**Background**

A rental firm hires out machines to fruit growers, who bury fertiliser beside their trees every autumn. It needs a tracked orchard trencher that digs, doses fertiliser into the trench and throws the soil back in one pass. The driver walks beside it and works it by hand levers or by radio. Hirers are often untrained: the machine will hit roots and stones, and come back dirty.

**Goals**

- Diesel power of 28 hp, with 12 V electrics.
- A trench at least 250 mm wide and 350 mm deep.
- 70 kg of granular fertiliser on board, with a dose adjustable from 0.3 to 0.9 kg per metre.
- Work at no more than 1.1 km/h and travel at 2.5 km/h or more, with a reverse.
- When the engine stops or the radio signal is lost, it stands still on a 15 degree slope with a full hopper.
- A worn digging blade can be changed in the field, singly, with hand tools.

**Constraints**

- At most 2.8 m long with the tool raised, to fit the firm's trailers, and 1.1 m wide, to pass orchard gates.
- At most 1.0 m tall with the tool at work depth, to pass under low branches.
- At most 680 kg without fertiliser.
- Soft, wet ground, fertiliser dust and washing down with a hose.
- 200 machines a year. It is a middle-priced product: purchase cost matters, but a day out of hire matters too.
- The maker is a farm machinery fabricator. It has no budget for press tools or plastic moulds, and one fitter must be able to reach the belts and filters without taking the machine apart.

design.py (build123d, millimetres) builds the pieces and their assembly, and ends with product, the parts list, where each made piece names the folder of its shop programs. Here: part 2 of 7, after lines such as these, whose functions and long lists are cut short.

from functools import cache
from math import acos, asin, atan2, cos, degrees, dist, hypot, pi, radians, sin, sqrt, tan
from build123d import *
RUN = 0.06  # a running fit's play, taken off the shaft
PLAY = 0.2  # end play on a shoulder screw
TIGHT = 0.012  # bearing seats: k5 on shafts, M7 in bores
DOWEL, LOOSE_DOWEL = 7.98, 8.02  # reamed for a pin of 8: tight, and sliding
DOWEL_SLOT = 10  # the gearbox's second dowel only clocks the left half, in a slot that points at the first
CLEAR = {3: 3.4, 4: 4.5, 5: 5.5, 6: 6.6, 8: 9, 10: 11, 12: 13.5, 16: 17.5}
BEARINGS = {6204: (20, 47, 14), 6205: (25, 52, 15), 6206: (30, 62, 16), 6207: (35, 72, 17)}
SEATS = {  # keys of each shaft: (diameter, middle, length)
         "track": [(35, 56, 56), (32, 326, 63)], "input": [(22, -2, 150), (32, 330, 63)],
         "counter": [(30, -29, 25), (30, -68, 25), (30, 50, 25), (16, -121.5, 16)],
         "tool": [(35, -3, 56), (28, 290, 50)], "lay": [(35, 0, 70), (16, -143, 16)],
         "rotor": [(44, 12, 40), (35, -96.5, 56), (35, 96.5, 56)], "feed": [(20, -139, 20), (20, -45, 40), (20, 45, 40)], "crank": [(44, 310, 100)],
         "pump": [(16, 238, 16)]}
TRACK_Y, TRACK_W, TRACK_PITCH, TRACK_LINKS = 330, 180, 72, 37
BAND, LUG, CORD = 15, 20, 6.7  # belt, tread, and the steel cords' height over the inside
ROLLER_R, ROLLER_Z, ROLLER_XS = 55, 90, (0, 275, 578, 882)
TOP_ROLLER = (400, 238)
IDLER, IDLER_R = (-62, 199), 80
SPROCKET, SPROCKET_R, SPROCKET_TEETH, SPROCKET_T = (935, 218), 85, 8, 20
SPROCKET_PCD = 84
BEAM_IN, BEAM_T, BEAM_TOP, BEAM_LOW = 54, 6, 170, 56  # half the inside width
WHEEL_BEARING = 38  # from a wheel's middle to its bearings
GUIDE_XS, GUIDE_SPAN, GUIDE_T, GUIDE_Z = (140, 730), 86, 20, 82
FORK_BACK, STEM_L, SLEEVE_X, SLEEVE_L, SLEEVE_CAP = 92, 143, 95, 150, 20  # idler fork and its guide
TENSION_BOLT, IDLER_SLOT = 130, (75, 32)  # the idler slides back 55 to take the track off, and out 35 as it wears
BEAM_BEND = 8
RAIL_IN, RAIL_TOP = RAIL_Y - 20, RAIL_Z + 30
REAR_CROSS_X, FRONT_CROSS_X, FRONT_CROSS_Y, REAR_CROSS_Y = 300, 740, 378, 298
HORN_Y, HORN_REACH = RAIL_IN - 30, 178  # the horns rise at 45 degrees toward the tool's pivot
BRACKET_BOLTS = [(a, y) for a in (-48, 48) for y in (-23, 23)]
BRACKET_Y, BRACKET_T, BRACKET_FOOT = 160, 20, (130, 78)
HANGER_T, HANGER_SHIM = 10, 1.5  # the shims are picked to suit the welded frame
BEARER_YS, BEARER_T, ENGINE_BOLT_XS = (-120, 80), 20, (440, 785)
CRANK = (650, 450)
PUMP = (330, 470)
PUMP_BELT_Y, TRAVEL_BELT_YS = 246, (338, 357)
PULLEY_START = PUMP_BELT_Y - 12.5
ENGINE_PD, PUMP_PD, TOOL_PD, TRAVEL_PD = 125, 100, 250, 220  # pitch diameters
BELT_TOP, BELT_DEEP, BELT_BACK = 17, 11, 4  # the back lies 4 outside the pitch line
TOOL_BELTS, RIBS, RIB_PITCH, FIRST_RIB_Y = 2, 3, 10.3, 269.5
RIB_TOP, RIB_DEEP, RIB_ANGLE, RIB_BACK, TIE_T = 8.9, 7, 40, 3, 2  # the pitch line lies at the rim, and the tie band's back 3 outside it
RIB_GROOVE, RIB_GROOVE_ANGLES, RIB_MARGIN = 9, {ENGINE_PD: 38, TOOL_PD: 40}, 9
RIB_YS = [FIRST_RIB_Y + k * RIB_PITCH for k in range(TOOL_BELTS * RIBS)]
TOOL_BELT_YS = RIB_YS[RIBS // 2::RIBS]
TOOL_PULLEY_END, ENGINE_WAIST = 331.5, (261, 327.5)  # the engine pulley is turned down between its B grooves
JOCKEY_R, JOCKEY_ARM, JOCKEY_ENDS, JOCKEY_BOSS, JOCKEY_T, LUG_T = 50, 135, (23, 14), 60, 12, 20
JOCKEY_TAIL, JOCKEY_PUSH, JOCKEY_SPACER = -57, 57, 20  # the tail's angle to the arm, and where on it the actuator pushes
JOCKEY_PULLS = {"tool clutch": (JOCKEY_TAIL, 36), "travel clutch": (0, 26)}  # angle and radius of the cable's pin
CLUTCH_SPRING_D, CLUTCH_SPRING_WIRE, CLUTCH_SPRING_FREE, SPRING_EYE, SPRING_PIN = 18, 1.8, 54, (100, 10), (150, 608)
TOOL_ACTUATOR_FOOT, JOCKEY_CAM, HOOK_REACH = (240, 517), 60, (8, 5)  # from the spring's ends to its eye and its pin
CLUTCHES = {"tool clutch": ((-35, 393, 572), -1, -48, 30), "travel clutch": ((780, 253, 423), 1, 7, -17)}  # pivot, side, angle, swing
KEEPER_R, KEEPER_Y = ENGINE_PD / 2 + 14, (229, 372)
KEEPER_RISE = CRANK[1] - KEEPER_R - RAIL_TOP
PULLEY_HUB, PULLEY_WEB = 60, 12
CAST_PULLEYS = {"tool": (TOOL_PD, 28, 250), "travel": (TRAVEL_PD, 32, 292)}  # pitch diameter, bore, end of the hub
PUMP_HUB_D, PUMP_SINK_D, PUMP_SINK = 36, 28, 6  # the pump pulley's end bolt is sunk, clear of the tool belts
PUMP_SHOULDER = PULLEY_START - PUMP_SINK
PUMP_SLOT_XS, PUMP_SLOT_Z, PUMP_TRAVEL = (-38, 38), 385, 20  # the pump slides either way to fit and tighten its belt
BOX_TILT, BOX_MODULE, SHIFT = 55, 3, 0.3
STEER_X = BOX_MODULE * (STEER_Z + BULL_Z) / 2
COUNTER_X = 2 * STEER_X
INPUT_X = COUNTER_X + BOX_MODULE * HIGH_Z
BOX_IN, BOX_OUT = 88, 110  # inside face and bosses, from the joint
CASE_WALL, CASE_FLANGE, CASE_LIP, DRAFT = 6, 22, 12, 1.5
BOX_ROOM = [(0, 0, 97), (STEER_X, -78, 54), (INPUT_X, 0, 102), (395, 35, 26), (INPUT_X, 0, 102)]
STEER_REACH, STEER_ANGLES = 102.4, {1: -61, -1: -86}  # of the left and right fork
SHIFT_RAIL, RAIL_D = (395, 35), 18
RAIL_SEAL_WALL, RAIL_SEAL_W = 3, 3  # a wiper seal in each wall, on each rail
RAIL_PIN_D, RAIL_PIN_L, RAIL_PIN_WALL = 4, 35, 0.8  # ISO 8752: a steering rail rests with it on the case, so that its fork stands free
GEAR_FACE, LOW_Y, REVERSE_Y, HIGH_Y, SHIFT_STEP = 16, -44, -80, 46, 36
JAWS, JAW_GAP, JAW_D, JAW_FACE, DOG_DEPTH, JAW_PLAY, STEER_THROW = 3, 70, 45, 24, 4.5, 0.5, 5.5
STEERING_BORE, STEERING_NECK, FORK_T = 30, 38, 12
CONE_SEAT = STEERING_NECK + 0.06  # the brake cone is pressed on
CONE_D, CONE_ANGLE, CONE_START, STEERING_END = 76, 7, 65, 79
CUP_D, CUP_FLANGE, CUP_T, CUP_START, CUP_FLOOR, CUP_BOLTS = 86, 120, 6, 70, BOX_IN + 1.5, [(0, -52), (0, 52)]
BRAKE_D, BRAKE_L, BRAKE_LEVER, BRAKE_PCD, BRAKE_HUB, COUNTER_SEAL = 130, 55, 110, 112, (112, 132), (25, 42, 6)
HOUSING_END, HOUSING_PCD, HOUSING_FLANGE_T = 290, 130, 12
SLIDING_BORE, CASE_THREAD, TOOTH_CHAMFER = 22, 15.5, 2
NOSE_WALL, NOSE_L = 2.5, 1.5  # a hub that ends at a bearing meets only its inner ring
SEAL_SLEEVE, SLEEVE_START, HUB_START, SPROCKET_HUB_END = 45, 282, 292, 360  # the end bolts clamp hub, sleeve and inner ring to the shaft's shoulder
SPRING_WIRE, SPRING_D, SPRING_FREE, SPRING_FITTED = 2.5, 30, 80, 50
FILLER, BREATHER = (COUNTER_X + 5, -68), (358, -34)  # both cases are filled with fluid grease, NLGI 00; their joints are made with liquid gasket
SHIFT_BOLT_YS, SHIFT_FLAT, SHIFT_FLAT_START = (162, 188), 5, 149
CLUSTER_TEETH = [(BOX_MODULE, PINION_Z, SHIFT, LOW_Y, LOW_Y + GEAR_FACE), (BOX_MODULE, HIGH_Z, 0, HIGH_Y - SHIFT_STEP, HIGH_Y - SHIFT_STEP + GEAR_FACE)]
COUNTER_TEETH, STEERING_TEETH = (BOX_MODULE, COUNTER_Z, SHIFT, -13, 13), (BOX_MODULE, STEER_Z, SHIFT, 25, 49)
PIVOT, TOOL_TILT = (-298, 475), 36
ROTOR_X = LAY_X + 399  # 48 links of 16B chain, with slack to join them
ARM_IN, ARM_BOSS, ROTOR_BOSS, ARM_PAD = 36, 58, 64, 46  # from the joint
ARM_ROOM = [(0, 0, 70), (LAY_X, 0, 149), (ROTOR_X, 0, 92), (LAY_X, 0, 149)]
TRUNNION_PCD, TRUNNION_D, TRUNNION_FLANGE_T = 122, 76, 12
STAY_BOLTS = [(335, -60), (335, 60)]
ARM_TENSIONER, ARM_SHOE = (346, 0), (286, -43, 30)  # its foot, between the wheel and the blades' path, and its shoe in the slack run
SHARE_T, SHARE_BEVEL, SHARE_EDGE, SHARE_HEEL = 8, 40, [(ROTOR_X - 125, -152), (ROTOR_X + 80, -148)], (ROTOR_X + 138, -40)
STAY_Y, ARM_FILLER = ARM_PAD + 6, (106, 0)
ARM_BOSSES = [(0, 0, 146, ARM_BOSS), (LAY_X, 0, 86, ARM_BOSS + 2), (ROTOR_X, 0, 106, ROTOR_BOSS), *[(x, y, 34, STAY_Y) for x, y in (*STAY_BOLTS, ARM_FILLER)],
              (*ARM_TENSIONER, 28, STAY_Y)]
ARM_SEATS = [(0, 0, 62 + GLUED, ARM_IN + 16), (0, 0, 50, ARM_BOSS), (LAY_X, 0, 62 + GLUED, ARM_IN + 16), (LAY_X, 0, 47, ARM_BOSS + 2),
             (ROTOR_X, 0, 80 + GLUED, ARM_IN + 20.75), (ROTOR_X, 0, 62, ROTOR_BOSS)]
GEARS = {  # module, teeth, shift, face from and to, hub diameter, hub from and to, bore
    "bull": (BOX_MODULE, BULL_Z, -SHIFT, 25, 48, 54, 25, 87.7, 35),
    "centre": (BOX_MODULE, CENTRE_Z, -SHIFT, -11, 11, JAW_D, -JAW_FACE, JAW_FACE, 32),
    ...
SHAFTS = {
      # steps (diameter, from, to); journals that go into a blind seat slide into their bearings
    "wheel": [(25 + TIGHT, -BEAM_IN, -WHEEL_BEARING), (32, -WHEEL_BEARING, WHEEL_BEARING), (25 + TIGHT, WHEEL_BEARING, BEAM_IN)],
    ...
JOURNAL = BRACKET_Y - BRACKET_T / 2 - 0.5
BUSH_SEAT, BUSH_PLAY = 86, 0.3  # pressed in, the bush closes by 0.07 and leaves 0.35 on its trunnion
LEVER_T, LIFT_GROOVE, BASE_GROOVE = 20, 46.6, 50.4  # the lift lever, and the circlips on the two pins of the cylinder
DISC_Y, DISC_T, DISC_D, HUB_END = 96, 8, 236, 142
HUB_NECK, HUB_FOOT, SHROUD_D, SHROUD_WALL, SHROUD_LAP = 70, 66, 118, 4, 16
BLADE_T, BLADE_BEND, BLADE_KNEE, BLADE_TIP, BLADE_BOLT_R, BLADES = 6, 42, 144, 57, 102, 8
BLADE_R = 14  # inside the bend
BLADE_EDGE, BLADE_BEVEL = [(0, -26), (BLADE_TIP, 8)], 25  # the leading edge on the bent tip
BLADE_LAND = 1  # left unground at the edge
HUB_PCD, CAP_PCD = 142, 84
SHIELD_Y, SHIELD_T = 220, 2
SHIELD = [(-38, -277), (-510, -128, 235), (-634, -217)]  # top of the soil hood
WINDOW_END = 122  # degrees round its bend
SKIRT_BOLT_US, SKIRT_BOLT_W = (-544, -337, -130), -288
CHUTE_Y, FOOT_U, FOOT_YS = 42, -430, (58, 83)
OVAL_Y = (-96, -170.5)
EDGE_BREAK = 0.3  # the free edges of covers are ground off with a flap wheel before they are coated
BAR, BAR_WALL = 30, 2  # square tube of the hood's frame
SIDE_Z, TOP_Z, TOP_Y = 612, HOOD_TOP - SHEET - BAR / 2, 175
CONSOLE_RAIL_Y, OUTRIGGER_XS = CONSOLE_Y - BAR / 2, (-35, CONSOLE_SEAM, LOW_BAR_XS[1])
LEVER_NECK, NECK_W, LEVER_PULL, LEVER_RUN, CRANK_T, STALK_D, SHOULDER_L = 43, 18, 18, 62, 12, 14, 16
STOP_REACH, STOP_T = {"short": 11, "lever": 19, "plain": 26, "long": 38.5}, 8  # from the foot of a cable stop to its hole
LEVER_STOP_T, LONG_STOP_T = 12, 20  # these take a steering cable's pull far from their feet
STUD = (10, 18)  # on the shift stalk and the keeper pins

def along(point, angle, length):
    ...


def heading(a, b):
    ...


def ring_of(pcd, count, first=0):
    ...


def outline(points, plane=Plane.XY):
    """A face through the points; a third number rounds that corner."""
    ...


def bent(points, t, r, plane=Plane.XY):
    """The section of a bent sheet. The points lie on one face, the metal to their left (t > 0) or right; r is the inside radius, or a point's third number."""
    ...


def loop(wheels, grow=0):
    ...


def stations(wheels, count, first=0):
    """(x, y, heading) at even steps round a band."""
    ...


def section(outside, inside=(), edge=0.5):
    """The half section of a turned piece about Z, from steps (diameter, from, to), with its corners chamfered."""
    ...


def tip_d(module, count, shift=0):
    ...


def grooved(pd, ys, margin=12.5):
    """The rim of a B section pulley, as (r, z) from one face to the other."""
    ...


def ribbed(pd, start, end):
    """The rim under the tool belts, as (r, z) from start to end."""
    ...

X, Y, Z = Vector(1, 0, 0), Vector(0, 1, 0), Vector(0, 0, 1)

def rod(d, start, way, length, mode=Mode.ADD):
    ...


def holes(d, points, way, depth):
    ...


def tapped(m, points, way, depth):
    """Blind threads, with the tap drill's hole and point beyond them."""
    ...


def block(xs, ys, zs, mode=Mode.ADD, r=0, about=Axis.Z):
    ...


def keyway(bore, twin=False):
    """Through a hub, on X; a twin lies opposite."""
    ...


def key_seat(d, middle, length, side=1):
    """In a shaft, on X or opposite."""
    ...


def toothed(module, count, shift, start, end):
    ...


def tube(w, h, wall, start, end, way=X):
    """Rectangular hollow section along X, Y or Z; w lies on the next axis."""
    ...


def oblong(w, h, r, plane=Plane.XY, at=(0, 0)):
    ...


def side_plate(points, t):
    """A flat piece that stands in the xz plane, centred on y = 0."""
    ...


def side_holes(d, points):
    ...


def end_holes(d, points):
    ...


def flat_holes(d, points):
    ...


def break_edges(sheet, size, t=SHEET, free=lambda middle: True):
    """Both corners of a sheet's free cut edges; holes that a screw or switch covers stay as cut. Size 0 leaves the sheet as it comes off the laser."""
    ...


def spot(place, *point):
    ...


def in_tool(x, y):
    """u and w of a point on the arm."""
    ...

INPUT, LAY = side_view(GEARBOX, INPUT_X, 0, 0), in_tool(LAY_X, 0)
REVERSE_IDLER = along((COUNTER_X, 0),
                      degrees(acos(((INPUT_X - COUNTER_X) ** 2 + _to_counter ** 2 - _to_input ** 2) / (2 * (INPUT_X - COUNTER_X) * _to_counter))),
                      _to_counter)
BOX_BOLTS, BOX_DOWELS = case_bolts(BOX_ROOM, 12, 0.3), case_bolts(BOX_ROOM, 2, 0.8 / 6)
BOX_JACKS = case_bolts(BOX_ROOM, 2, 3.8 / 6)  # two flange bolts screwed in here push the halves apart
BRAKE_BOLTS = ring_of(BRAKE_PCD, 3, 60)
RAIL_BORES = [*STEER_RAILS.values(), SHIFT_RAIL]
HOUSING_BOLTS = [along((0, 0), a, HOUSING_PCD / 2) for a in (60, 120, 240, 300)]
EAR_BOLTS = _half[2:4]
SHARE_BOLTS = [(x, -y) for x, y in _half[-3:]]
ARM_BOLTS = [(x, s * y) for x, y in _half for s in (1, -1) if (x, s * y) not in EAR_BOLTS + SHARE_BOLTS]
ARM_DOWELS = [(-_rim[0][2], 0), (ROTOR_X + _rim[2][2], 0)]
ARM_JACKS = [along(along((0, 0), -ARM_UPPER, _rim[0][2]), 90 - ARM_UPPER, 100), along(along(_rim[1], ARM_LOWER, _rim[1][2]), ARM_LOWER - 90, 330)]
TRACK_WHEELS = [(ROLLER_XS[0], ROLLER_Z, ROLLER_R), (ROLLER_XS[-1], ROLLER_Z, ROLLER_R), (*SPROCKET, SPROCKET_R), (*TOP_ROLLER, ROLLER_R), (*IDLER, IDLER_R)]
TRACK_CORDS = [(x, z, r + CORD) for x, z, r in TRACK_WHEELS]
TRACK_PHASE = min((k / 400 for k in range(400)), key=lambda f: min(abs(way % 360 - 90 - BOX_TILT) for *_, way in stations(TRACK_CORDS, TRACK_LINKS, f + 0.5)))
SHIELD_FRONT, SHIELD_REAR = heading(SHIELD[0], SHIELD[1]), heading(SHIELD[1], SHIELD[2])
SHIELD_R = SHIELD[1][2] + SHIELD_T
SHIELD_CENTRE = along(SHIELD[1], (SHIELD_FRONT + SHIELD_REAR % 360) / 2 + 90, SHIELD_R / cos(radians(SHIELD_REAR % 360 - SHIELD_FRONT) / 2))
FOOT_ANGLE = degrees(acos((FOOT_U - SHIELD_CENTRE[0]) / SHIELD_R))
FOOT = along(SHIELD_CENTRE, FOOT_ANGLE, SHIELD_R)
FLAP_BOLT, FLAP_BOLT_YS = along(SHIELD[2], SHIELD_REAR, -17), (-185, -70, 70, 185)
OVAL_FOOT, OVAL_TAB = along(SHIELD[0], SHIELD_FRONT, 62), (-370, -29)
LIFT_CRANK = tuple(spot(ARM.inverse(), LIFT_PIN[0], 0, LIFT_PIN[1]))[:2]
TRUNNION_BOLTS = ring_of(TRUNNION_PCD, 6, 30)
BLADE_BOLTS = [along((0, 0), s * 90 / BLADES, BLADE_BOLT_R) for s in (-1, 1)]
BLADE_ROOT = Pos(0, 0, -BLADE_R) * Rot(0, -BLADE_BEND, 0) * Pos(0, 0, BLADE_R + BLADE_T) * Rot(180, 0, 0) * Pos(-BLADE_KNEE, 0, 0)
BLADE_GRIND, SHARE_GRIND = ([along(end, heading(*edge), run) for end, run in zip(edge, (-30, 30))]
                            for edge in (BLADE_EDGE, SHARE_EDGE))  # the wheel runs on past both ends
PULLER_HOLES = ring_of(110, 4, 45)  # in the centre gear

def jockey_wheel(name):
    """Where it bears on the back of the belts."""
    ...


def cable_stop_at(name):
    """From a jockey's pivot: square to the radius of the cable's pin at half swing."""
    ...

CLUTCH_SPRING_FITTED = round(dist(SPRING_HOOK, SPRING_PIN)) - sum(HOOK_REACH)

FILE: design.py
def make_engine_bearer():
    with BuildPart() as bearer:
        block((REAR_CROSS_X - 30, ENGINE_BOLT_XS[1] + 22), (-30, 30), (0, BEARER_T), r=6)
        flat_holes(16, [(x, 0) for x in ENGINE_BOLT_XS])
    return bearer.part


def make_axle_hanger():
    top = RAIL_TOP - 8 - SPROCKET[1]
    with BuildPart() as hanger:
        side_plate([(-80, -40, 30), (-45, -76, 15), (55, -76, 6), (55, -45, 3), (-45, -45, 45), (-45, 45, 45), (55, 45, 3), (55, top, 6),
                    (-80, top, 6)],
                   HANGER_T)
        side_holes(CLEAR[10], HOUSING_BOLTS)
    return hanger.part


def make_hanger_shim():
    with BuildPart() as shim:
        extrude(oblong(96, 22, 4), HANGER_SHIM, dir=Z)
        flat_holes(CLEAR[10], [(x, 0) for x, _ in HOUSING_BOLTS[:2]])
    return shim.part


def make_pump_foot():
    with BuildPart() as foot:
        side_plate([(-60, RAIL_TOP), (60, RAIL_TOP), (60, PUMP_SLOT_Z + 22, 8), (-60, PUMP_SLOT_Z + 22, 8)], 12)
        side_holes(10, [(x, PUMP_SLOT_Z) for x in PUMP_SLOT_XS])
    return foot.part


def make_pump_bracket():
    slot, reach = PUMP_SLOT_Z - PUMP[1], PUMP_TRAVEL + CLEAR[10] / 2
    with BuildPart() as bracket:
        side_plate([(-76, slot - 17, 8), (76, slot - 17, 8), (60, 40, 25), (-60, 40, 25)], 8)
        side_holes(40, [(0, 0)])
        side_holes(8, [(-45, 0), (45, 0)])
        for x in PUMP_SLOT_XS:
            block((x - reach, x + reach), (-5, 5), (slot - CLEAR[10] / 2, slot + CLEAR[10] / 2), Mode.SUBTRACT, r=5.49, about=Axis.Y)
    return bracket.part


# ======== Track units
def make_track_beam():
    out, knee = BEAM_IN + BEAM_T, BEAM_TOP - 18
    with BuildPart() as beam:
        extrude(bent([(-BEAM_IN, BEAM_LOW), (-BEAM_IN, BEAM_TOP - BEAM_T), (BEAM_IN, BEAM_TOP - BEAM_T), (BEAM_IN, BEAM_LOW)], BEAM_T, BEAM_BEND,
                     Plane.YZ.offset(-30)),
                945, dir=X)
        extrude(outline([(22, 180), (22, knee), (-24, 98, 20), (-20, 50), (-40, 50), (-40, 180)], Plane.XZ), out + 1, both=True, mode=Mode.SUBTRACT)
        block((822, 930), (-26, 26), (knee, 180), Mode.SUBTRACT, r=8)  # room for the sprocket
        block((0, IDLER_SLOT[0]), (-IDLER_SLOT[1] / 2, IDLER_SLOT[1] / 2), (knee, 180), Mode.SUBTRACT, r=8)  # and for the idler, slid back
        for x in ROLLER_XS:  # the axles' bolts go up into open slots
            block((x - 8.5, x + 8.5), (-out - 1, out + 1), (30, ROLLER_Z + 8.5), Mode.SUBTRACT, r=8.49, about=Axis.Y)
        side_holes(CLEAR[10], [(x + s * GUIDE_SPAN / 2, GUIDE_Z) for x in GUIDE_XS for s in (-1, 1)])
    return beam.part


def make_track_guide():
    with BuildPart() as guide:
        side_plate([(-72, 18, 4), (-72, -8, 6), (-50, -28, 20), (50, -28, 20), (72, -8, 6), (72, 18, 4)], GUIDE_T)
        side_holes(CLEAR[10], [(-GUIDE_SPAN / 2, 0), (GUIDE_SPAN / 2, 0)])
    return guide.part


def make_roller_stand():
    rise = TOP_ROLLER[1] - BEAM_TOP
    with BuildPart() as stand:
        extrude(bent([(-BEAM_IN, 20), (-BEAM_IN, BEAM_T - rise), (BEAM_IN, BEAM_T - rise), (BEAM_IN, 20)], -BEAM_T, BEAM_BEND, Plane.YZ), 36, both=True)
        extrude(outline([(36, 16 - rise), (20, 20, 15), (-20, 20, 15), (-36, 16 - rise), (-36, -80), (36, -80)], Plane.XZ), 70, both=True,
                mode=Mode.INTERSECT)
        side_holes(CLEAR[16], [(0, 0)])
    return stand.part


def wheel_bore():
    return [(52 - TIGHT, -53, -WHEEL_BEARING), (45, -WHEEL_BEARING, WHEEL_BEARING), (52 - TIGHT, WHEEL_BEARING, 53)]  # M7: the outer rings turn


def make_roller():
    d = 2 * ROLLER_R
    with BuildPart() as roller:
        revolve(section([(70, -53, -50), (d, -50, -33), (58, -33, 33), (d, 33, 50), (70, 50, 53)], wheel_bore(), 1), Axis.Z)
    return roller.part


def make_idler():
    with BuildPart() as idler:
        revolve(section([(66, -53, -13), (2 * IDLER_R, -13, 13), (66, 13, 53)], wheel_bore(), 1), Axis.Z)
    return idler.part


def make_wheel_axle():
    with BuildPart() as axle:
        revolve(section(SHAFTS["wheel"]), Axis.Z)
        for s in (-1, 1):
            tapped(16, [(0, 0, s * BEAM_IN)], -s * Z, 28)
    return axle.part


def make_idler_fork():
    with BuildPart() as fork:
        extrude(bent([(-24, -BEAM_IN), (FORK_BACK, -BEAM_IN), (FORK_BACK, BEAM_IN), (-24, BEAM_IN)], -BEAM_T, BEAM_BEND), 26, both=True)
        extrude(outline([(-24, -26, 20), (110, -26), (110, 26), (-24, 26, 20)], Plane.XZ), 70, both=True, mode=Mode.INTERSECT)
        side_holes(CLEAR[16], [(0, 0)])
    return fork.part


def make_fork_stem():
    with BuildPart() as stem:
        tube(50, 50, 4, 0, STEM_L)
    return stem.part


def make_stem_cap():
    with BuildPart() as cap:
        extrude(oblong(46, 46, 4, Plane.YZ), 6, dir=X)
    return cap.part


def make_fork_sleeve():
    with BuildPart() as sleeve:
        tube(60, 60, 4, 0, SLEEVE_L)
        holes(CLEAR[10], [(35, 0, 30)], -Z, 5)
    return sleeve.part


def make_sleeve_cap():
    with BuildPart() as cap:
        extrude(oblong(56, 56, 4, Plane.YZ), SLEEVE_CAP, dir=X)
        end_holes(16, [(0, 0)])
    return cap.part


def make_sprocket():
    tip = SPROCKET_R + 19
    tooth = outline([along((0, 0), -11.5, SPROCKET_R - 5), (*along((0, 0), -4, tip), 3), (*along((0, 0), 4, tip), 3), along((0, 0), 11.5, SPROCKET_R - 5)])
    with BuildPart() as sprocket:
        with BuildSketch() as wheel:
            Circle(SPROCKET_R)
            with PolarLocations(0, SPROCKET_TEETH):
                add(tooth)
            fillet([v for v in wheel.vertices() if hypot(v.X, v.Y) < SPROCKET_R + 0.1], 1.5)
        extrude(amount=SPROCKET_T)
        flat_holes(60.3, [(0, 0)])
        flat_holes(CLEAR[10], ring_of(SPROCKET_PCD, 4, 45))
    return sprocket.part


def make_sprocket_hub():
    seat = TRACK_Y - SPROCKET_T / 2
    with BuildPart() as hub:
        revolve(section([(60, HUB_START, seat - 12), (106, seat - 12, seat), (60, seat, SPROCKET_HUB_END)], [(32, HUB_START, SPROCKET_HUB_END)]), Axis.Z)
        holes(10, [(x, y, seat) for x, y in ring_of(SPROCKET_PCD, 4, 45)], -Z, 12)
        keyway(32, twin=True)
    return hub.part


def make_track():
    """Rubber track 180 x 72 x 37, drawn round its wheels."""
    with BuildPart() as lug:
        loft([oblong(48, 76, 0, Plane.XY.offset(5), (0, 50)), oblong(44, 74, 0, Plane.XY.offset(-1), (0, 51)),
              oblong(25, 58, 0, Plane.XY.offset(-LUG), (0, 51))],
             ruled=True)
    with BuildPart() as horn:
        loft([oblong(28, 14, 0, Plane.XY.offset(-4), (0, 23)), oblong(13, 9, 0, Plane.XY.offset(24), (0, 23))])
    at = lambda first: [Pos(x, 0, z) * Rot(0, -way, 0) for x, z, way in stations(TRACK_CORDS, TRACK_LINKS, TRACK_PHASE + first)]
    sides = (Rot(0, 0, 0), Rot(0, 0, 180))
    with BuildPart() as track:
        extrude(Plane.XZ * Face(loop(TRACK_WHEELS, BAND), [loop(TRACK_WHEELS)]), TRACK_W / 2, both=True)
        add([p * Pos(0, 0, CORD - BAND) * side * lug.part.solid() for side, first in zip(sides, (0, 0.5)) for p in at(first)])
        add([p * Pos(0, 0, CORD) * side * horn.part.solid() for p in at(0) for side in sides])
        with Locations(*at(0.5)):
            Box(38, 24, 26, mode=Mode.SUBTRACT)  # pockets for the sprocket's teeth
        block((-200, 1100), (-100, 100), (-10, 0), Mode.SUBTRACT)  # the tread flattens on the ground
    return track.part


# ======== Gearbox
def case_hollow(room, inside, stock=0):
    slope = tan(radians(DRAFT))
    with BuildPart() as hollow:
        loft([Pos(0, 0, z) * Face(loop(room, -z * slope)) for z in (-stock, inside)])
        fillet(hollow.edges().group_by(Axis.Z)[-1], 4)
    return hollow.part


def casting(room, inside, bosses, stock=0):
    """A half case as it comes out of the sand, open toward -Z. bosses: (x, y, diameter, height); stock lies on the faces that are milled."""
    slope, roof = tan(radians(DRAFT)), inside + CASE_WALL
    level = lambda grow, z: Pos(0, 0, z) * Face(loop(room, grow))
    with BuildPart() as case:
        loft([level(CASE_WALL + CASE_FLANGE + stock * slope, -stock), level(CASE_WALL + CASE_FLANGE - CASE_LIP * slope, CASE_LIP)])
        loft([level(CASE_WALL, 0), level(CASE_WALL - roof * slope, roof)])
        fillet(case.edges().group_by(Axis.Z)[-1], 10)
        fillet(case.faces().filter_by(Plane.XY).sort_by(Axis.Z)[1].inner_wires()[0].edges(), 2.5)
        for top in {boss[3] for boss in bosses}:
            with BuildSketch(Plane.XY.offset(inside - 4)) as pad:
                for x, y, d, _ in (boss for boss in bosses if boss[3] == top):
                    with Locations((x, y)):
                        Circle(d / 2 + (top - inside + 4) * slope)
                necks = [v for v in pad.vertices() if sum(abs(dist((v.X, v.Y), b[:2]) - b[2] / 2) < 1 for b in bosses) > 1]
                if necks:
                    fillet(necks, 8)
            extrude(amount=top - inside + 4 + stock, taper=DRAFT)
        cover = min(case.faces().filter_by(Plane.XY), key=lambda f: abs(f.center().Z - roof))
        fillet([e for foot in cover.inner_wires() for e in foot.edges()], 2.5)
        add(case_hollow(room, inside, stock), mode=Mode.SUBTRACT)
    return case.part


def gearbox_casting(stock=0):
    shafts = [(0, 0, 156), (STEER_X, 0, CUP_FLANGE + 4), (COUNTER_X, 0, BRAKE_D), (INPUT_X, 0, 156)]
    rails = [(x, y, 2 * RAIL_D) for x, y in RAIL_BORES] + [(*FILLER, 32)]
    return casting(BOX_ROOM, BOX_IN, [(*boss, BOX_OUT) for boss in shafts + rails], stock)


def gearbox_seats(side):
    """(x, y, diameter, floor) of the bores, cut from the joint."""
    seat = lambda x, name: [(x, 0, BEARINGS[name][1] - TIGHT, BOX_IN + BEARINGS[name][2]), (x, 0, BEARINGS[name][1] - 10, BOX_IN + BEARINGS[name][2] + 1.5)]
    input_end = [(INPUT_X, 0, 60, BOX_OUT)] if side > 0 else seat(INPUT_X, 6204)
    counter_end = seat(COUNTER_X, 6205) if side > 0 else [seat(COUNTER_X, 6205)[0], (COUNTER_X, 0, COUNTER_SEAL[1], BOX_OUT)]
    return [seat(0, 6207)[0], (0, 0, 60, BOX_OUT), *seat(STEER_X, 6205), (STEER_X, 0, CUP_FLANGE, CUP_FLOOR), *counter_end, *input_end]


def gearbox_threads(side):
    return [tuple(spot(Rot(0, 0, BOX_TILT), x, y, 0))[:2] for x, y in HOUSING_BOLTS] + [(INPUT_X + x, y) for x, y in HOUSING_BOLTS if side > 0]


def gearbox_half(side):
    with BuildPart() as half:
        add(gearbox_casting())
        for x, y, d, floor in gearbox_seats(side):
            rod(d, (x, y, 0), Z, floor, Mode.SUBTRACT)
        flat_holes(RAIL_D, RAIL_BORES)
        for x, y in RAIL_BORES:
            rod(RAIL_D + 2 * RAIL_SEAL_WALL, (x, y, BOX_OUT), -Z, RAIL_SEAL_W, Mode.SUBTRACT)
        flat_holes(CLEAR[8], BOX_BOLTS)
        tapped(6, [(STEER_X + x, y, CUP_FLOOR) for x, y in CUP_BOLTS], Z, 12)
        tapped(10, [(x, y, BOX_OUT) for x, y in gearbox_threads(side)], -Z, CASE_THREAD)
        if side < 0:
            flat_holes(DOWEL, BOX_DOWELS)
            flat_holes(16, [REVERSE_IDLER, BREATHER])
            tapped(6, [(COUNTER_X + x, y, BOX_OUT) for x, y in BRAKE_BOLTS], -Z, 12)
            mirror(about=Plane.XY, mode=Mode.REPLACE)
        else:
            flat_holes(LOOSE_DOWEL, BOX_DOWELS[:1])
            with BuildSketch():
                with Locations(BOX_DOWELS[1]):
                    SlotOverall(DOWEL_SLOT, LOOSE_DOWEL, rotation=heading(*BOX_DOWELS))
            extrude(amount=BOX_OUT, mode=Mode.SUBTRACT)
            flat_holes(16, [FILLER])
            flat_holes(8, BOX_JACKS)
    return half.part


def make_left_gearbox_half():
    return gearbox_half(1)


def make_right_gearbox_half():
    return gearbox_half(-1)


def make_shaft_housing():
    with BuildPart() as housing:
        revolve(section([(60 - RUN, BOX_OUT - 4, BOX_OUT), (88, BOX_OUT, HOUSING_END)],
                        [(48, BOX_OUT - 4, 125), (64, 125, 265), (72 - TIGHT, 265, HOUSING_END)]),
                Axis.Z)
    return housing.part


def make_housing_flange():
    with BuildPart() as flange:
        rod(156, (0, 0, 0), Z, HOUSING_FLANGE_T)
        flat_holes(88.3, [(0, 0)])
        flat_holes(CLEAR[10], HOUSING_BOLTS)
    return flange.part


def make_hanger_flange():
    with BuildPart() as flange:
        rod(156, (0, 0, 0), Z, HOUSING_FLANGE_T)
        flat_holes(88.3, [(0, 0)])
        flat_holes(10, HOUSING_BOLTS)
    return flange.part


def make_track_shaft():
    with BuildPart() as shaft:
        revolve(section(SHAFTS["track"]), Axis.Z)
        tapped(12, [(0, 0, SHAFTS["track"][-1][2])], -Z, 26)
        for seat in SEATS["track"]:
            key_seat(*seat)
            key_seat(*seat, side=-1)
    return shaft.part


def make_input_shaft():
    with BuildPart() as shaft:
        revolve(section(SHAFTS["input"]), Axis.Z)
        tapped(12, [(0, 0, SHAFTS["input"][-1][2])], -Z, 26)
        for seat in SEATS["input"]:
            key_seat(*seat)
    return shaft.part


def make_countershaft():
    with BuildPart() as shaft:
        revolve(section(SHAFTS["counter"]), Axis.Z)
        tapped(6, [(0, 0, SHAFTS["counter"][0][1])], Z, 14)
        for seat in SEATS["counter"]:
            key_seat(*seat)
        toothed(*COUNTER_TEETH)
    return shaft.part


def make_steering_shaft():
    with BuildPart() as shaft:
        revolve(section(SHAFTS["steering"]), Axis.Z)
    return shaft.part


def gear(name, keys=1, nose=0):
    """nose: the end of the hub, 1 or -1, that lies at a bearing."""
    module, count, shift, start, end, hub, hub_start, hub_end, bore = GEARS[name]
    with BuildPart() as wheel:
        toothed(module, count, shift, start, end)
        rod(hub, (0, 0, hub_start), Z, hub_end - hub_start)
        if nose:
            hub_nose(hub, bore, hub_end if nose > 0 else hub_start, -nose * Z)
        bored(bore, hub_start, hub_end)
        if keys:
            keyway(bore, keys > 1)
    return wheel.part


def hub_nose(hub, bore, face, inward):
    rod(hub + 1, (0, 0, face), inward, NOSE_L, Mode.SUBTRACT)
    rod(bore + 2 * NOSE_WALL, (0, 0, face), inward, NOSE_L)


def bored(d, start, end):
    """A bore along Z with a lead-in at each end."""
    r = d / 2
    revolve(outline([(0, start), (r + 0.5, start), (r, start + 0.5), (r, end - 0.5), (r + 0.5, end), (0, end)], Plane.XZ), Axis.Z, mode=Mode.SUBTRACT)


def dogs(face, floor, turn):
    """Clutch jaws with radial flanks; turn: the middle of a gap."""
    gap = outline([(0, 0), *[along((0, 0), s * JAW_GAP / 2, JAW_D) for s in (-1, 1)]], Plane.XY.offset(face))
    for k in range(JAWS):
        extrude(Rot(0, 0, turn + 360 * k / JAWS) * gap, abs(face - floor), dir=(0, 0, floor - face), mode=Mode.SUBTRACT)


def make_bull_gear():
    return gear("bull", keys=2, nose=1)


def make_centre_gear():
    with BuildPart() as wheel:
        add(gear("centre", keys=0))
        for s in (-1, 1):
            dogs(s * JAW_FACE, s * (JAW_FACE - DOG_DEPTH), 180 / JAWS)
        flat_holes(CLEAR[8], PULLER_HOLES)
    return wheel.part


def make_low_gear():
    return gear("low")


def make_reverse_gear():
    return gear("reverse", nose=-1)


def make_high_gear():
    return gear("high", nose=1)


def make_reverse_idler():
    return gear("idler", keys=0)


def make_idler_pin():
    with BuildPart() as pin:
        revolve(section([(16, -BOX_OUT - 4, -BOX_OUT - 1.1), (15.2, -BOX_OUT - 1.1, -BOX_OUT), (16.04, -BOX_OUT, -BOX_IN), (20 - RUN, -BOX_IN, -63.5),
                         (28, -63.5, -59)]),
                Axis.Z)
    return pin.part


def make_sliding_cluster():
    with BuildPart() as cluster:
        revolve(section([(36, LOW_Y, 38), (52, 38, 43)], edge=0), Axis.Z)
        for wheel in CLUSTER_TEETH:
            toothed(*wheel)
            tip = tip_d(*wheel[:3]) / 2
            for face, s in zip(wheel[3:], (1, -1)):  # the teeth lead into mesh
                revolve(outline([(tip - TOOTH_CHAMFER, face), (tip + 1, face), (tip + 1, face + s * (TOOTH_CHAMFER + 1))], Plane.XZ), Axis.Z,
                        mode=Mode.SUBTRACT)
        bored(SLIDING_BORE, LOW_Y, 43)
        keyway(SLIDING_BORE)
    return cluster.part

def make_steering_pinion():
    """Its jaws drive one track; slid out, it runs free, and then its cone brakes that track."""
    start, (*_, top) = JAW_FACE + JAW_PLAY - DOG_DEPTH, STEERING_TEETH
    collar = top + FORK_T + 0.8
    with BuildPart() as pinion:
        revolve(section([(JAW_D, start, top), (STEERING_NECK, top, collar), (JAW_D, collar, CONE_START), (CONE_SEAT, CONE_START, STEERING_END)]), Axis.Z)
        dogs(start, start + DOG_DEPTH, 0)
        toothed(*STEERING_TEETH)
        bored(STEERING_BORE, start, STEERING_END)
    return pinion.part


def cone_r(z):
    return CONE_D / 2 - (z - CONE_START) * tan(radians(CONE_ANGLE))


def make_brake_cone():
    with BuildPart() as cone:
        revolve(outline([(0, CONE_START), (cone_r(CONE_START), CONE_START), (cone_r(STEERING_END), STEERING_END), (0, STEERING_END)], Plane.XZ), Axis.Z)
        bored(STEERING_NECK, CONE_START, STEERING_END)
    return cone.part


def make_brake_cup():
    """Pressed with 1900 N, the cone drags its track with 150 N m."""
    with BuildPart() as cup:
        revolve(section([(CUP_D, CUP_START, CUP_FLOOR - CUP_T), (CUP_FLANGE - 0.1, CUP_FLOOR - CUP_T, CUP_FLOOR)]), Axis.Z)
        revolve(outline([(0, CUP_START), *[(cone_r(z - STEER_THROW), z) for z in (CUP_START, CUP_FLOOR)], (0, CUP_FLOOR)], Plane.XZ), Axis.Z,
                mode=Mode.SUBTRACT)
        flat_holes(CLEAR[6], CUP_BOLTS)
    return cup.part


def make_seal_sleeve():
    with BuildPart() as sleeve:
        revolve(section([(SEAL_SLEEVE, SLEEVE_START, HUB_START)], [(35.1, SLEEVE_START, HUB_START)]), Axis.Z)
    return sleeve.part


def fork(reach, neck, rail_d, t):
    """From its rail at the origin, along X to the groove that it works in."""
    r, half = neck / 2 + 0.3, rail_d + 1
    with BuildPart() as piece:
        extrude(outline([(-half, -half, half - 2), (reach - 30, -half, 20), (reach - 12, -r - 11, 12), (reach + 6, -r - 11, 4), (reach + 6, -r),
                         (reach - r, -r, r), (reach - r, r, r), (reach + 6, r), (reach + 6, r + 11, 4), (reach - 12, r + 11, 12),
                         (reach - 30, half, 20), (-half, half, half - 2)]),
                t, dir=Z)
        flat_holes(rail_d + 0.2, [(0, 0)])
    return piece.part


def make_steering_fork():
    return fork(STEER_REACH, STEERING_NECK, RAIL_D, FORK_T)


def make_shift_fork():
    return fork(dist(SHIFT_RAIL, (INPUT_X, 0)), 36, RAIL_D, 10)


def make_steering_rail():
    with BuildPart() as rail:
        revolve(section([(RAIL_D - RUN, -160, 132)]), Axis.Z)
        tapped(8, [(0, 0, -160)], Z, 18)
        end_holes(4, [(0, 124)])  # for the cable
        end_holes(RAIL_PIN_D, [(0, BOX_OUT + RAIL_PIN_D / 2)])
    return rail.part


def make_shift_rail():
    with BuildPart() as rail:
        revolve(section([(RAIL_D - RUN, -152, 200)]), Axis.Z)
        block((SHIFT_FLAT, 10), (-10, 10), (SHIFT_FLAT_START, 201), Mode.SUBTRACT)
        end_holes(6, [(0, y) for y in SHIFT_BOLT_YS])
    return rail.part


def make_return_spring():
    with BuildPart() as spring:
        rod(SPRING_D, (0, 0, 0), Z, SPRING_FITTED)
        flat_holes(SPRING_D - 2 * SPRING_WIRE, [(0, 0)])
    return spring.part


# ======== Belt drives
def pulley(rim, rest, bore):
    with BuildPart() as wheel:
        revolve(outline(rim + rest, Plane.XZ), Axis.Z)
        keyway(bore)
    return wheel.part


def make_engine_pulley():
    pump, travel, top = grooved(ENGINE_PD, (PUMP_BELT_Y,)), grooved(ENGINE_PD, TRAVEL_BELT_YS), ENGINE_PD / 2 + BELT_BACK
    rim = [*pump[:-1], (top, ENGINE_WAIST[0]), *ribbed(ENGINE_PD, *ENGINE_WAIST), (top, ENGINE_WAIST[1]), *travel[1:]]
    return pulley(rim, [(22, rim[-1][1]), (22, rim[0][1])], 44)


def make_pump_pulley():
    rim = grooved(PUMP_PD, (PUMP_BELT_Y,))
    end, sink, hub = rim[-1][1], PUMP_SINK_D / 2, PUMP_HUB_D / 2
    return pulley(rim, [(sink, end), (sink, end - PUMP_SINK), (8, end - PUMP_SINK), (8, PUMP_SHOULDER), (hub, PUMP_SHOULDER), (hub, PULLEY_START)], 16)


def pulley_rim(name):
    return ribbed(TOOL_PD, FIRST_RIB_Y - RIB_MARGIN, TOOL_PULLEY_END) if name == "tool" else grooved(TRAVEL_PD, TRAVEL_BELT_YS)


def pulley_recess(name):
    """The cast hollow between hub and rim, with its draft."""
    (r, start), *_, (_, end) = pulley_rim(name)
    draft = (end - PULLEY_WEB - start) * tan(radians(3))
    return [(PULLEY_HUB / 2 + 3, start), (PULLEY_HUB / 2 + 3 + draft, end - PULLEY_WEB, 5), (r - 23 - draft, end - PULLEY_WEB, 5), (r - 23, start)]


def pulley_casting(name, stock):
    (*_, hub_end), recess = CAST_PULLEYS[name], pulley_recess(name)
    (r, start), *_, (_, end) = pulley_rim(name)
    with BuildPart() as wheel:
        revolve(outline([(0, end + stock), (0, hub_end - stock), (PULLEY_HUB / 2 + 1.5, hub_end - stock), *recess,
                         (recess[-1][0] + stock * tan(radians(3)), start - stock), (r + stock / 2, start - stock), (r + stock, end + stock)],
                        Plane.XZ),
                Axis.Z)
    return wheel.part


def cast_pulley(name):
    _, bore, hub_end = CAST_PULLEYS[name]
    rim = pulley_rim(name)
    return pulley(rim,
                  [(bore / 2, rim[-1][1]), (bore / 2, hub_end), (PULLEY_HUB / 2 - 0.5, hub_end), (PULLEY_HUB / 2, hub_end + 0.5),
                   (PULLEY_HUB / 2, rim[0][1]), *pulley_recess(name)],
                  bore)


def make_tool_pulley():
    return cast_pulley("tool")


def make_travel_pulley():
    return cast_pulley("travel")


def v_section():
    """A B belt, as (out from the pitch line, across)."""
    narrow = BELT_TOP / 2 - BELT_DEEP * tan(radians(19))
    return [(BELT_BACK, -BELT_TOP / 2), (BELT_BACK, BELT_TOP / 2), (BELT_BACK - BELT_DEEP, narrow), (BELT_BACK - BELT_DEEP, -narrow)]


def banded_section():
    """A tool belt: its ribs under their tie band."""
    root, tip = ((out, RIB_TOP / 2 + out * tan(radians(RIB_ANGLE / 2))) for out in (RIB_BACK - TIE_T, -RIB_DEEP))
    ribs = [(out, y - TOOL_BELT_YS[0] + s * half) for y in RIB_YS[:RIBS] for s, (out, half) in ((-1, root), (-1, tip), (1, tip), (1, root))]
    return [*ribs, (RIB_BACK, ribs[-1][1]), (RIB_BACK, ribs[0][1])]


def belt(wheels, profile):
    path = Plane.XZ * loop(wheels)
    first = path.edges().filter_by(GeomType.LINE)[0]
    way = first.tangent_at(0.5)
    out = way.cross(-Y) if (way.cross(-Y)).dot(first.center() - path.center(CenterOf.BOUNDING_BOX)) > 0 else way.cross(Y)
    with BuildPart() as band:
        sweep(outline(profile, Plane(first.center(), out, way)), path, binormal=None)
    return band.part


def make_tool_belt():
    return belt([(*PIVOT, TOOL_PD / 2), (*CRANK, ENGINE_PD / 2), jockey_wheel("tool clutch")], banded_section())


def make_travel_belt():
    return belt([(*CRANK, ENGINE_PD / 2), jockey_wheel("travel clutch"), (*INPUT, TRAVEL_PD / 2)], v_section())


def make_pump_belt():
    return belt([(*PUMP, PUMP_PD / 2), (*CRANK, ENGINE_PD / 2)], v_section())


def make_tool_jockey_lug():
    top, (x, z) = SIDE_Z - BAR / 2 - CLUTCHES["tool clutch"][0][2], cable_stop_at("tool clutch")
    with BuildPart() as lug:
        side_plate([(x - 10, z - 15, 6), (x + 15, z - 15, 10), (16, -28, 10), (16, top), (-16, top), (-16, -8, 10), (x - 10, z + 15, 6)], LUG_T)
        side_holes(12, [(0, 0)])
    return lug.part


def make_clutch_bracket():
    """Carries the tool clutch's actuator, spring and switch."""
    (x, z), root, low = TOOL_ACTUATOR_FOOT, OUTRIGGER_XS[0] + BAR / 2, SIDE_Z - BAR / 2
    with BuildPart() as bracket:
        side_plate([(root, low), (0, low, 8), (14, 566, 8), (56, 566, 8), (70, 590, 8), (x - 11, 590, 10), (x - 11, z - 12, 10), (x + 13, z - 12, 10),
                    (x + 19, low + BAR - 1, 10), (root, low + BAR - 1)],
                   CRANK_T)
        side_holes(6, [(x, z), SPRING_PIN])
    return bracket.part


def make_clutch_spring():
    """Pulls with 33 N when the jockey is up, 76 N when it is down, and 110 N on worn belts."""
    return make_ring(CLUTCH_SPRING_D - 2 * CLUTCH_SPRING_WIRE, CLUTCH_SPRING_D, CLUTCH_SPRING_FITTED)


def make_travel_jockey_lug():
    with BuildPart() as lug:
        extrude(Plane.XZ * Face(loop([(-24, 0, 20), (0, 0, 20), (*cable_stop_at("travel clutch"), 14)])), LUG_T / 2, both=True)
        side_holes(12, [(0, 0)])
    return lug.part


def make_jockey_arm():
    push = along((0, 0), JOCKEY_TAIL, JOCKEY_PUSH)
    with BuildPart() as arm:
        with BuildSketch():
            add([Face(loop([(0, 0, JOCKEY_ENDS[0]), end])) for end in ((JOCKEY_ARM, 0, JOCKEY_ENDS[1]), (*push, 10))])
        extrude(amount=JOCKEY_T)
        flat_holes(30.3, [(0, 0)])
        flat_holes(12, [(JOCKEY_ARM, 0)])
        flat_holes(6, [push, *[along((0, 0), *pin) for pin in JOCKEY_PULLS.values()]])
        flat_holes(4, [SPRING_EYE])
    return arm.part


def make_jockey_boss():
    with BuildPart() as boss:
        revolve(section([(30, PLAY / 2, JOCKEY_BOSS)], [(16.1, PLAY / 2, JOCKEY_BOSS)]), Axis.Z)
    return boss.part


def make_jockey_spacer():
    """Bolted to the tool's jockey arm for welding; the actuator's pin seats on its end."""
    with BuildPart() as spacer:
        rod(14, (0, 0, 0), Z, JOCKEY_SPACER)
        flat_holes(6, [(0, 0)])
    return spacer.part


def lug(reach, m, t):
    """Stands on z = 0; its tapped hole lies along Y."""
    r = m / 2 + 5 + (m > 8)
    with BuildPart() as piece:
        side_plate([(-r, 0), (r, 0), (r, reach + r, r - 1), (-r, reach + r, r - 1)], t)
        side_holes(m, [(0, reach)])
    return piece.part


def make_short_cable_stop():
    return lug(STOP_REACH["short"], 8, STOP_T)


def make_lever_cable_stop():
    return lug(STOP_REACH["lever"], 8, LEVER_STOP_T)


def make_cable_stop():
    return lug(STOP_REACH["plain"], 8, STOP_T)


def make_long_cable_stop():
    return lug(STOP_REACH["long"], 8, LONG_STOP_T)


def make_clutch_cable_stop():
    return lug(STOP_REACH["long"], 8, STOP_T)


def make_lower_keeper_lug():
    return lug(KEEPER_RISE, 10, LUG_T)


def make_upper_keeper_lug():
    return lug(SIDE_Z - BAR / 2 - CRANK[1] - KEEPER_R, 10, LUG_T)


def studded(length):
    """A bar of 12 with a threaded end."""
    m, stud = STUD
    with BuildPart() as piece:
        revolve(section([(12, 0, length), (m - 2.5, length, length + 4), (m, length + 4, length + stud)]), Axis.Z)
    return piece.part


def make_keeper_pin():
    with BuildPart() as pin:
        add(studded(KEEPER_Y[1] - KEEPER_Y[0]))
        end_holes(4, [(0, 6)])  # for a tommy bar: it comes out when the belts are changed
    return pin.part


# ======== Tool arm
def arm_casting(stock=0):
    return casting(ARM_ROOM, ARM_IN, ARM_BOSSES, stock)


def make_arm_half():
    with BuildPart() as half:
        add(arm_casting())
        for x, y, d, floor in ARM_SEATS:
            rod(d, (x, y, 0), Z, floor, Mode.SUBTRACT)
        flat_holes(CLEAR[8], ARM_BOLTS + EAR_BOLTS + SHARE_BOLTS)
        flat_holes(LOOSE_DOWEL, ARM_DOWELS)
        flat_holes(8, ARM_JACKS)
        flat_holes(16, [ARM_FILLER])
        tapped(10, [(x, y, ARM_BOSS) for x, y in TRUNNION_BOLTS], -Z, CASE_THREAD)
        flat_holes(10, [*STAY_BOLTS, ARM_TENSIONER])
    return half.part


def make_left_trunnion():
    with BuildPart() as trunnion:
        revolve(section([(50 - RUN, ARM_BOSS - 4, ARM_BOSS), (88, ARM_BOSS, JOURNAL), (TRUNNION_D - 2 * RUN, JOURNAL, 246)],
                        [(43, ARM_BOSS - 4, 75), (55, 75, 228), (62 - TIGHT, 228, 246)]),
                Axis.Z)
    return trunnion.part


def make_right_trunnion():
    with BuildPart() as trunnion:
        revolve(section([(50 - RUN, ARM_BOSS - 4, ARM_BOSS), (88, ARM_BOSS, JOURNAL), (TRUNNION_D - 2 * RUN, JOURNAL, 184)], edge=1), Axis.Z)
        revolve(section([(62, 80, 185)], edge=0), Axis.Z, mode=Mode.SUBTRACT)
    return trunnion.part


def make_trunnion_flange():
    with BuildPart() as flange:
        rod(146, (0, 0, 0), Z, TRUNNION_FLANGE_T)
        flat_holes(88.3, [(0, 0)])
        flat_holes(CLEAR[10], TRUNNION_BOLTS)
    return flange.part


def make_lift_lever():
    with BuildPart() as lever:
        extrude(Face(loop([(0, 0, 73), (*LIFT_CRANK, 30)])), LEVER_T, dir=Z)
        flat_holes(88.3, [(0, 0)])
        flat_holes(25.2, [LIFT_CRANK])
        flat_holes(CLEAR[10], TRUNNION_BOLTS)
    return lever.part


def make_lift_pin():
    with BuildPart() as pin:
        revolve(section([(25, 0, LIFT_GROOVE), (23.9, LIFT_GROOVE, LIFT_GROOVE + 1.3), (25, LIFT_GROOVE + 1.3, LIFT_GROOVE + 5.4)]), Axis.Z)
    return pin.part


def make_cylinder_pin():
    with BuildPart() as pin:
        revolve(section([(34, -5, 0), (25, 0, BASE_GROOVE), (23.9, BASE_GROOVE, BASE_GROOVE + 1.3), (25, BASE_GROOVE + 1.3, 56)]), Axis.Z)
    return pin.part


def make_pivot_web():
    with BuildPart() as web:
        side_plate([(-60, 12), (60, 12), (56, HORN_REACH + 56, 55), (-56, HORN_REACH + 56, 55)], BRACKET_T)
        side_holes(BUSH_SEAT, [(0, HORN_REACH)])
        holes(6, [(0, 0, HORN_REACH + 57)], -Z, 15)  # grease nipple
    return web.part


def make_pivot_base():
    with BuildPart() as base:
        extrude(oblong(*BRACKET_FOOT, 8, at=(0, 2)), 12, dir=Z)
        flat_holes(CLEAR[12], BRACKET_BOLTS)
    return base.part


def make_pivot_rib():
    with BuildPart() as rib:
        extrude(outline([(0, 12), (27, 12), (27, 30), (8, 120), (0, 120)], Plane.YZ), 5, both=True)
    return rib.part


def make_pivot_bush():
    with BuildPart() as bush:
        revolve(section([(BUSH_SEAT + 0.09, -BRACKET_T / 2, BRACKET_T / 2), (102, BRACKET_T / 2, BRACKET_T / 2 + 6)],
                        [(TRUNNION_D + BUSH_PLAY, -BRACKET_T / 2, BRACKET_T / 2 + 6)]),
                Axis.Z)
        holes(4, [(0, -44, 0)], Y, 7)
    return bush.part


def make_tool_shaft():
    with BuildPart() as shaft:
        revolve(section(SHAFTS["tool"]), Axis.Z)
        tapped(12, [(0, 0, SHAFTS["tool"][-1][2])], -Z, 26)
        for seat in SEATS["tool"]:
            key_seat(*seat)
    return shaft.part


def make_pulley_spacer():
    with BuildPart() as spacer:
        revolve(section([(40, 244, 250)], [(30.1, 244, 250)]), Axis.Z)
    return spacer.part


def make_layshaft():
    with BuildPart() as shaft:
        revolve(section(SHAFTS["lay"]), Axis.Z)
        for seat in SEATS["lay"]:
            key_seat(*seat)
        key_seat(*SEATS["lay"][0], side=-1)
    return shaft.part


def make_rotor_shaft():
    with BuildPart() as shaft:
        revolve(section(SHAFTS["rotor"]), Axis.Z)
        for s in (-1, 1):
            tapped(12, [(0, 0, s * SHAFTS["rotor"][-1][2])], -s * Z, 26)
        for seat in SEATS["rotor"]:
            key_seat(*seat)
            key_seat(*seat, side=-1)
    return shaft.part


def make_arm_pinion():
    return gear("arm pinion", nose=-1)


def make_arm_wheel():
    return gear("arm wheel", keys=2, nose=-1)


# ======== Rotor
def make_rotor_hub():
    flange = DISC_Y + DISC_T
    with BuildPart() as hub:
        revolve(section([(HUB_NECK + 0.08, HUB_FOOT, flange), (166, flange, flange + 10), (104, flange + 10, HUB_END)],
                        [(35, HUB_FOOT, 128), (60, 128, HUB_END)], 1),
                Axis.Z)
        holes(CLEAR[12], [(x, y, flange) for x, y in ring_of(HUB_PCD, 6)], Z, 10)
        tapped(6, [(x, y, HUB_END) for x, y in ring_of(CAP_PCD, 6, 30)], -Z, 14)
        keyway(35, twin=True)
    return hub.part


def make_seal_shroud():
    """Laps over the arm's boss; the gap, packed with grease, keeps soil and roots off the seal."""
    start, end = HUB_FOOT - SHROUD_LAP, HUB_FOOT + 8
    with BuildPart() as shroud:
        revolve(section([(SHROUD_D, start, end)], [(SHROUD_D - 2 * SHROUD_WALL, start, HUB_FOOT), (HUB_NECK, HUB_FOOT, end)]), Axis.Z)
    return shroud.part


def make_hub_cap():
    with BuildPart() as cap:
        rod(104, (0, 0, 0), Z, 6)
        flat_holes(CLEAR[6], ring_of(CAP_PCD, 6, 30))
    return cap.part


def make_blade_disc():
    with BuildPart() as disc:
        rod(DISC_D, (0, 0, 0), Z, DISC_T)
        flat_holes(70.3, [(0, 0)])
        flat_holes(CLEAR[12], ring_of(HUB_PCD, 6))
        flat_holes(CLEAR[10], ring_of(2 * BLADE_BOLT_R, 2 * BLADES, 90 / BLADES))
    return disc.part


def bevel(a, b, hand, angle=BLADE_BEVEL):
    """Grinds a cutting edge from a to b; the metal lies to its left (hand 1) or right."""
    way, rise = (b - a).normalized(), 20 * tan(radians(angle))
    extrude(outline([(0, 0), (20, rise), (-1, rise), (-1, 0)], Plane(a, Z.cross(way) * hand, way * hand)), (b - a).length, dir=way, mode=Mode.SUBTRACT)


def blade(hand, sharp=True):
    """The bent tip lies flat; BLADE_ROOT is where the rotor's axis and the face that bears on the disc lie."""
    flip = lambda points, s: [(p[0], s * p[1], *p[2:]) for p in points]
    with BuildPart() as piece:
        extrude(outline(flip([*BLADE_EDGE, (BLADE_TIP, 76, 2), (28, 55, 60), (0, 46)], hand)), BLADE_T, dir=Z)
        revolve(oblong(72, BLADE_T, 0, Plane.YZ, (10 * hand, BLADE_T / 2)), Axis((0, 0, -BLADE_R), -Y), BLADE_BEND)
        extrude(BLADE_ROOT * outline(flip([(85, -35, 5), (125, -35, 60), (BLADE_KNEE, -26), (BLADE_KNEE, 46), (120, 35, 40), (85, 35, 5)], -hand)),
                BLADE_T, dir=spot(BLADE_ROOT, 0, 0, 1) - BLADE_ROOT.position)
        holes(CLEAR[10], [spot(BLADE_ROOT, x, y, 0) for x, y in BLADE_BOLTS], spot(BLADE_ROOT, 0, 0, 1) - BLADE_ROOT.position, BLADE_T)
        if sharp:
            bevel(*[Vector(x, hand * y, BLADE_LAND) for x, y in BLADE_GRIND], hand)
    return piece.part


def make_left_blade():
    return blade(1)


def make_right_blade():
    return blade(-1)


def share(sharp=True):
    """Splits the ridge that the two blade sets leave standing in front of the arm."""
    with BuildPart() as piece:
        extrude(outline([(*SHARE_EDGE[0], 2), (*SHARE_EDGE[1], 4), (*SHARE_HEEL, 10), (ROTOR_X + 60, SHARE_HEEL[1] + 14), (SHARE_EDGE[0][0], -60)]),
                SHARE_T, dir=Z)
        extrude(Face(loop(ARM_ROOM[1:3], CASE_WALL + 3)), SHARE_T, dir=Z, mode=Mode.SUBTRACT)
        flat_holes(CLEAR[8], SHARE_BOLTS)
        if sharp:
            bevel(*[Vector(*p, BLADE_LAND) for p in SHARE_GRIND], 1, SHARE_BEVEL)
    return piece.part


def make_centre_share():
    return share()


# ======== Soil hood
def on_shield(point, angle, y, up=0):
    """A place on the hood's top, with Z square to it."""
    return Pos(point[0], y, point[1]) * Rot(0, 90 - angle, 0) * Pos(0, 0, up)


FOOT_PLACES = [on_shield(FOOT, FOOT_ANGLE, s * y) for s in (-1, 1) for y in FOOT_YS]
FLAP_PLACES = [on_shield(FLAP_BOLT, SHIELD_REAR - 90, y) for y in FLAP_BOLT_YS]
OVAL_FOOT_PLACE = on_shield(OVAL_FOOT, SHIELD_FRONT - 90, OVAL_Y[1] - 22)


def pierce(d, places):
    with Locations(*places):
        Cylinder(d / 2, 10, mode=Mode.SUBTRACT)


def make_soil_hood(edge=EDGE_BREAK):
    with BuildPart() as hood:
        extrude(bent(SHIELD, SHIELD_T, 0, Plane.XZ), SHIELD_Y, both=True)
        with Locations(on_shield(SHIELD[0], SHIELD_FRONT - 90, 0)):
            Box(2 * 282, 2 * (STAY_Y + 5), 20, mode=Mode.SUBTRACT)  # the arm's slot
        start, end = along(SHIELD[0], SHIELD_FRONT, 330), along(SHIELD_CENTRE, WINDOW_END, SHIELD_R)
        window = [along(start, SHIELD_FRONT - 90, 10), (SHIELD[1][0], -100), along(end, WINDOW_END, 10), along(end, WINDOW_END, -10),
                  along(start, SHIELD_FRONT - 90, -30)]
        extrude(outline(window, Plane.XZ), CHUTE_Y + 3, both=True, mode=Mode.SUBTRACT)  # the chute's window
        pierce(CLEAR[8], FOOT_PLACES + FLAP_PLACES + [OVAL_FOOT_PLACE])
        break_edges(hood, edge, SHIELD_T)
    return hood.part


def make_soil_hood_side(edge=EDGE_BREAK):
    corner = along(SHIELD[2], SHIELD_REAR, 14)
    with BuildPart() as side:
        side_plate([SHIELD[0], (*SHIELD[1][:2], SHIELD_R), (*corner, 42), (-612, -302, 30), (-48, -302, 8)], SHIELD_T)
        side_holes(CLEAR[8], [(u, SKIRT_BOLT_W) for u in SKIRT_BOLT_US])
        break_edges(side, edge, SHIELD_T)
    return side.part


def make_skirt(edge=EDGE_BREAK):
    with BuildPart() as skirt:
        side_plate([(-602, -272, 4), (-600, -333, 10), (-561, -375, 10), (-151, -383, 10), (-52, -319, 10), (-39, -279, 4), (-60, -272)], SHIELD_T)
        side_holes(CLEAR[8], [(u, SKIRT_BOLT_W - drop) for u in SKIRT_BOLT_US for drop in (0, 21)])
        break_edges(skirt, edge, SHIELD_T)
    return skirt.part


def make_rear_flap(edge=EDGE_BREAK):
    knee = along(SHIELD[2], SHIELD_REAR, 5)
    with BuildPart() as flap:
        extrude(bent([along(SHIELD[2], SHIELD_REAR, -33), knee, (knee[0], -322)], -SHIELD_T, 3, Plane.XZ), SHIELD_Y, both=True)
        pierce(CLEAR[8], FLAP_PLACES)
        break_edges(flap, edge, SHIELD_T)
    return flap.part


def make_hood_stay():
    bolts = [in_tool(*p) for p in STAY_BOLTS]
    under = lambda s: along(along(SHIELD[0], SHIELD_FRONT, s), SHIELD_FRONT + 90, -6)
    with BuildPart() as stay:
        side_plate([under(35), under(185), (*along(bolts[1], 215, 26), 15), (*along(bolts[0], 290, 26), 15)], 5)
        side_holes(CLEAR[10], bolts)
    return stay.part
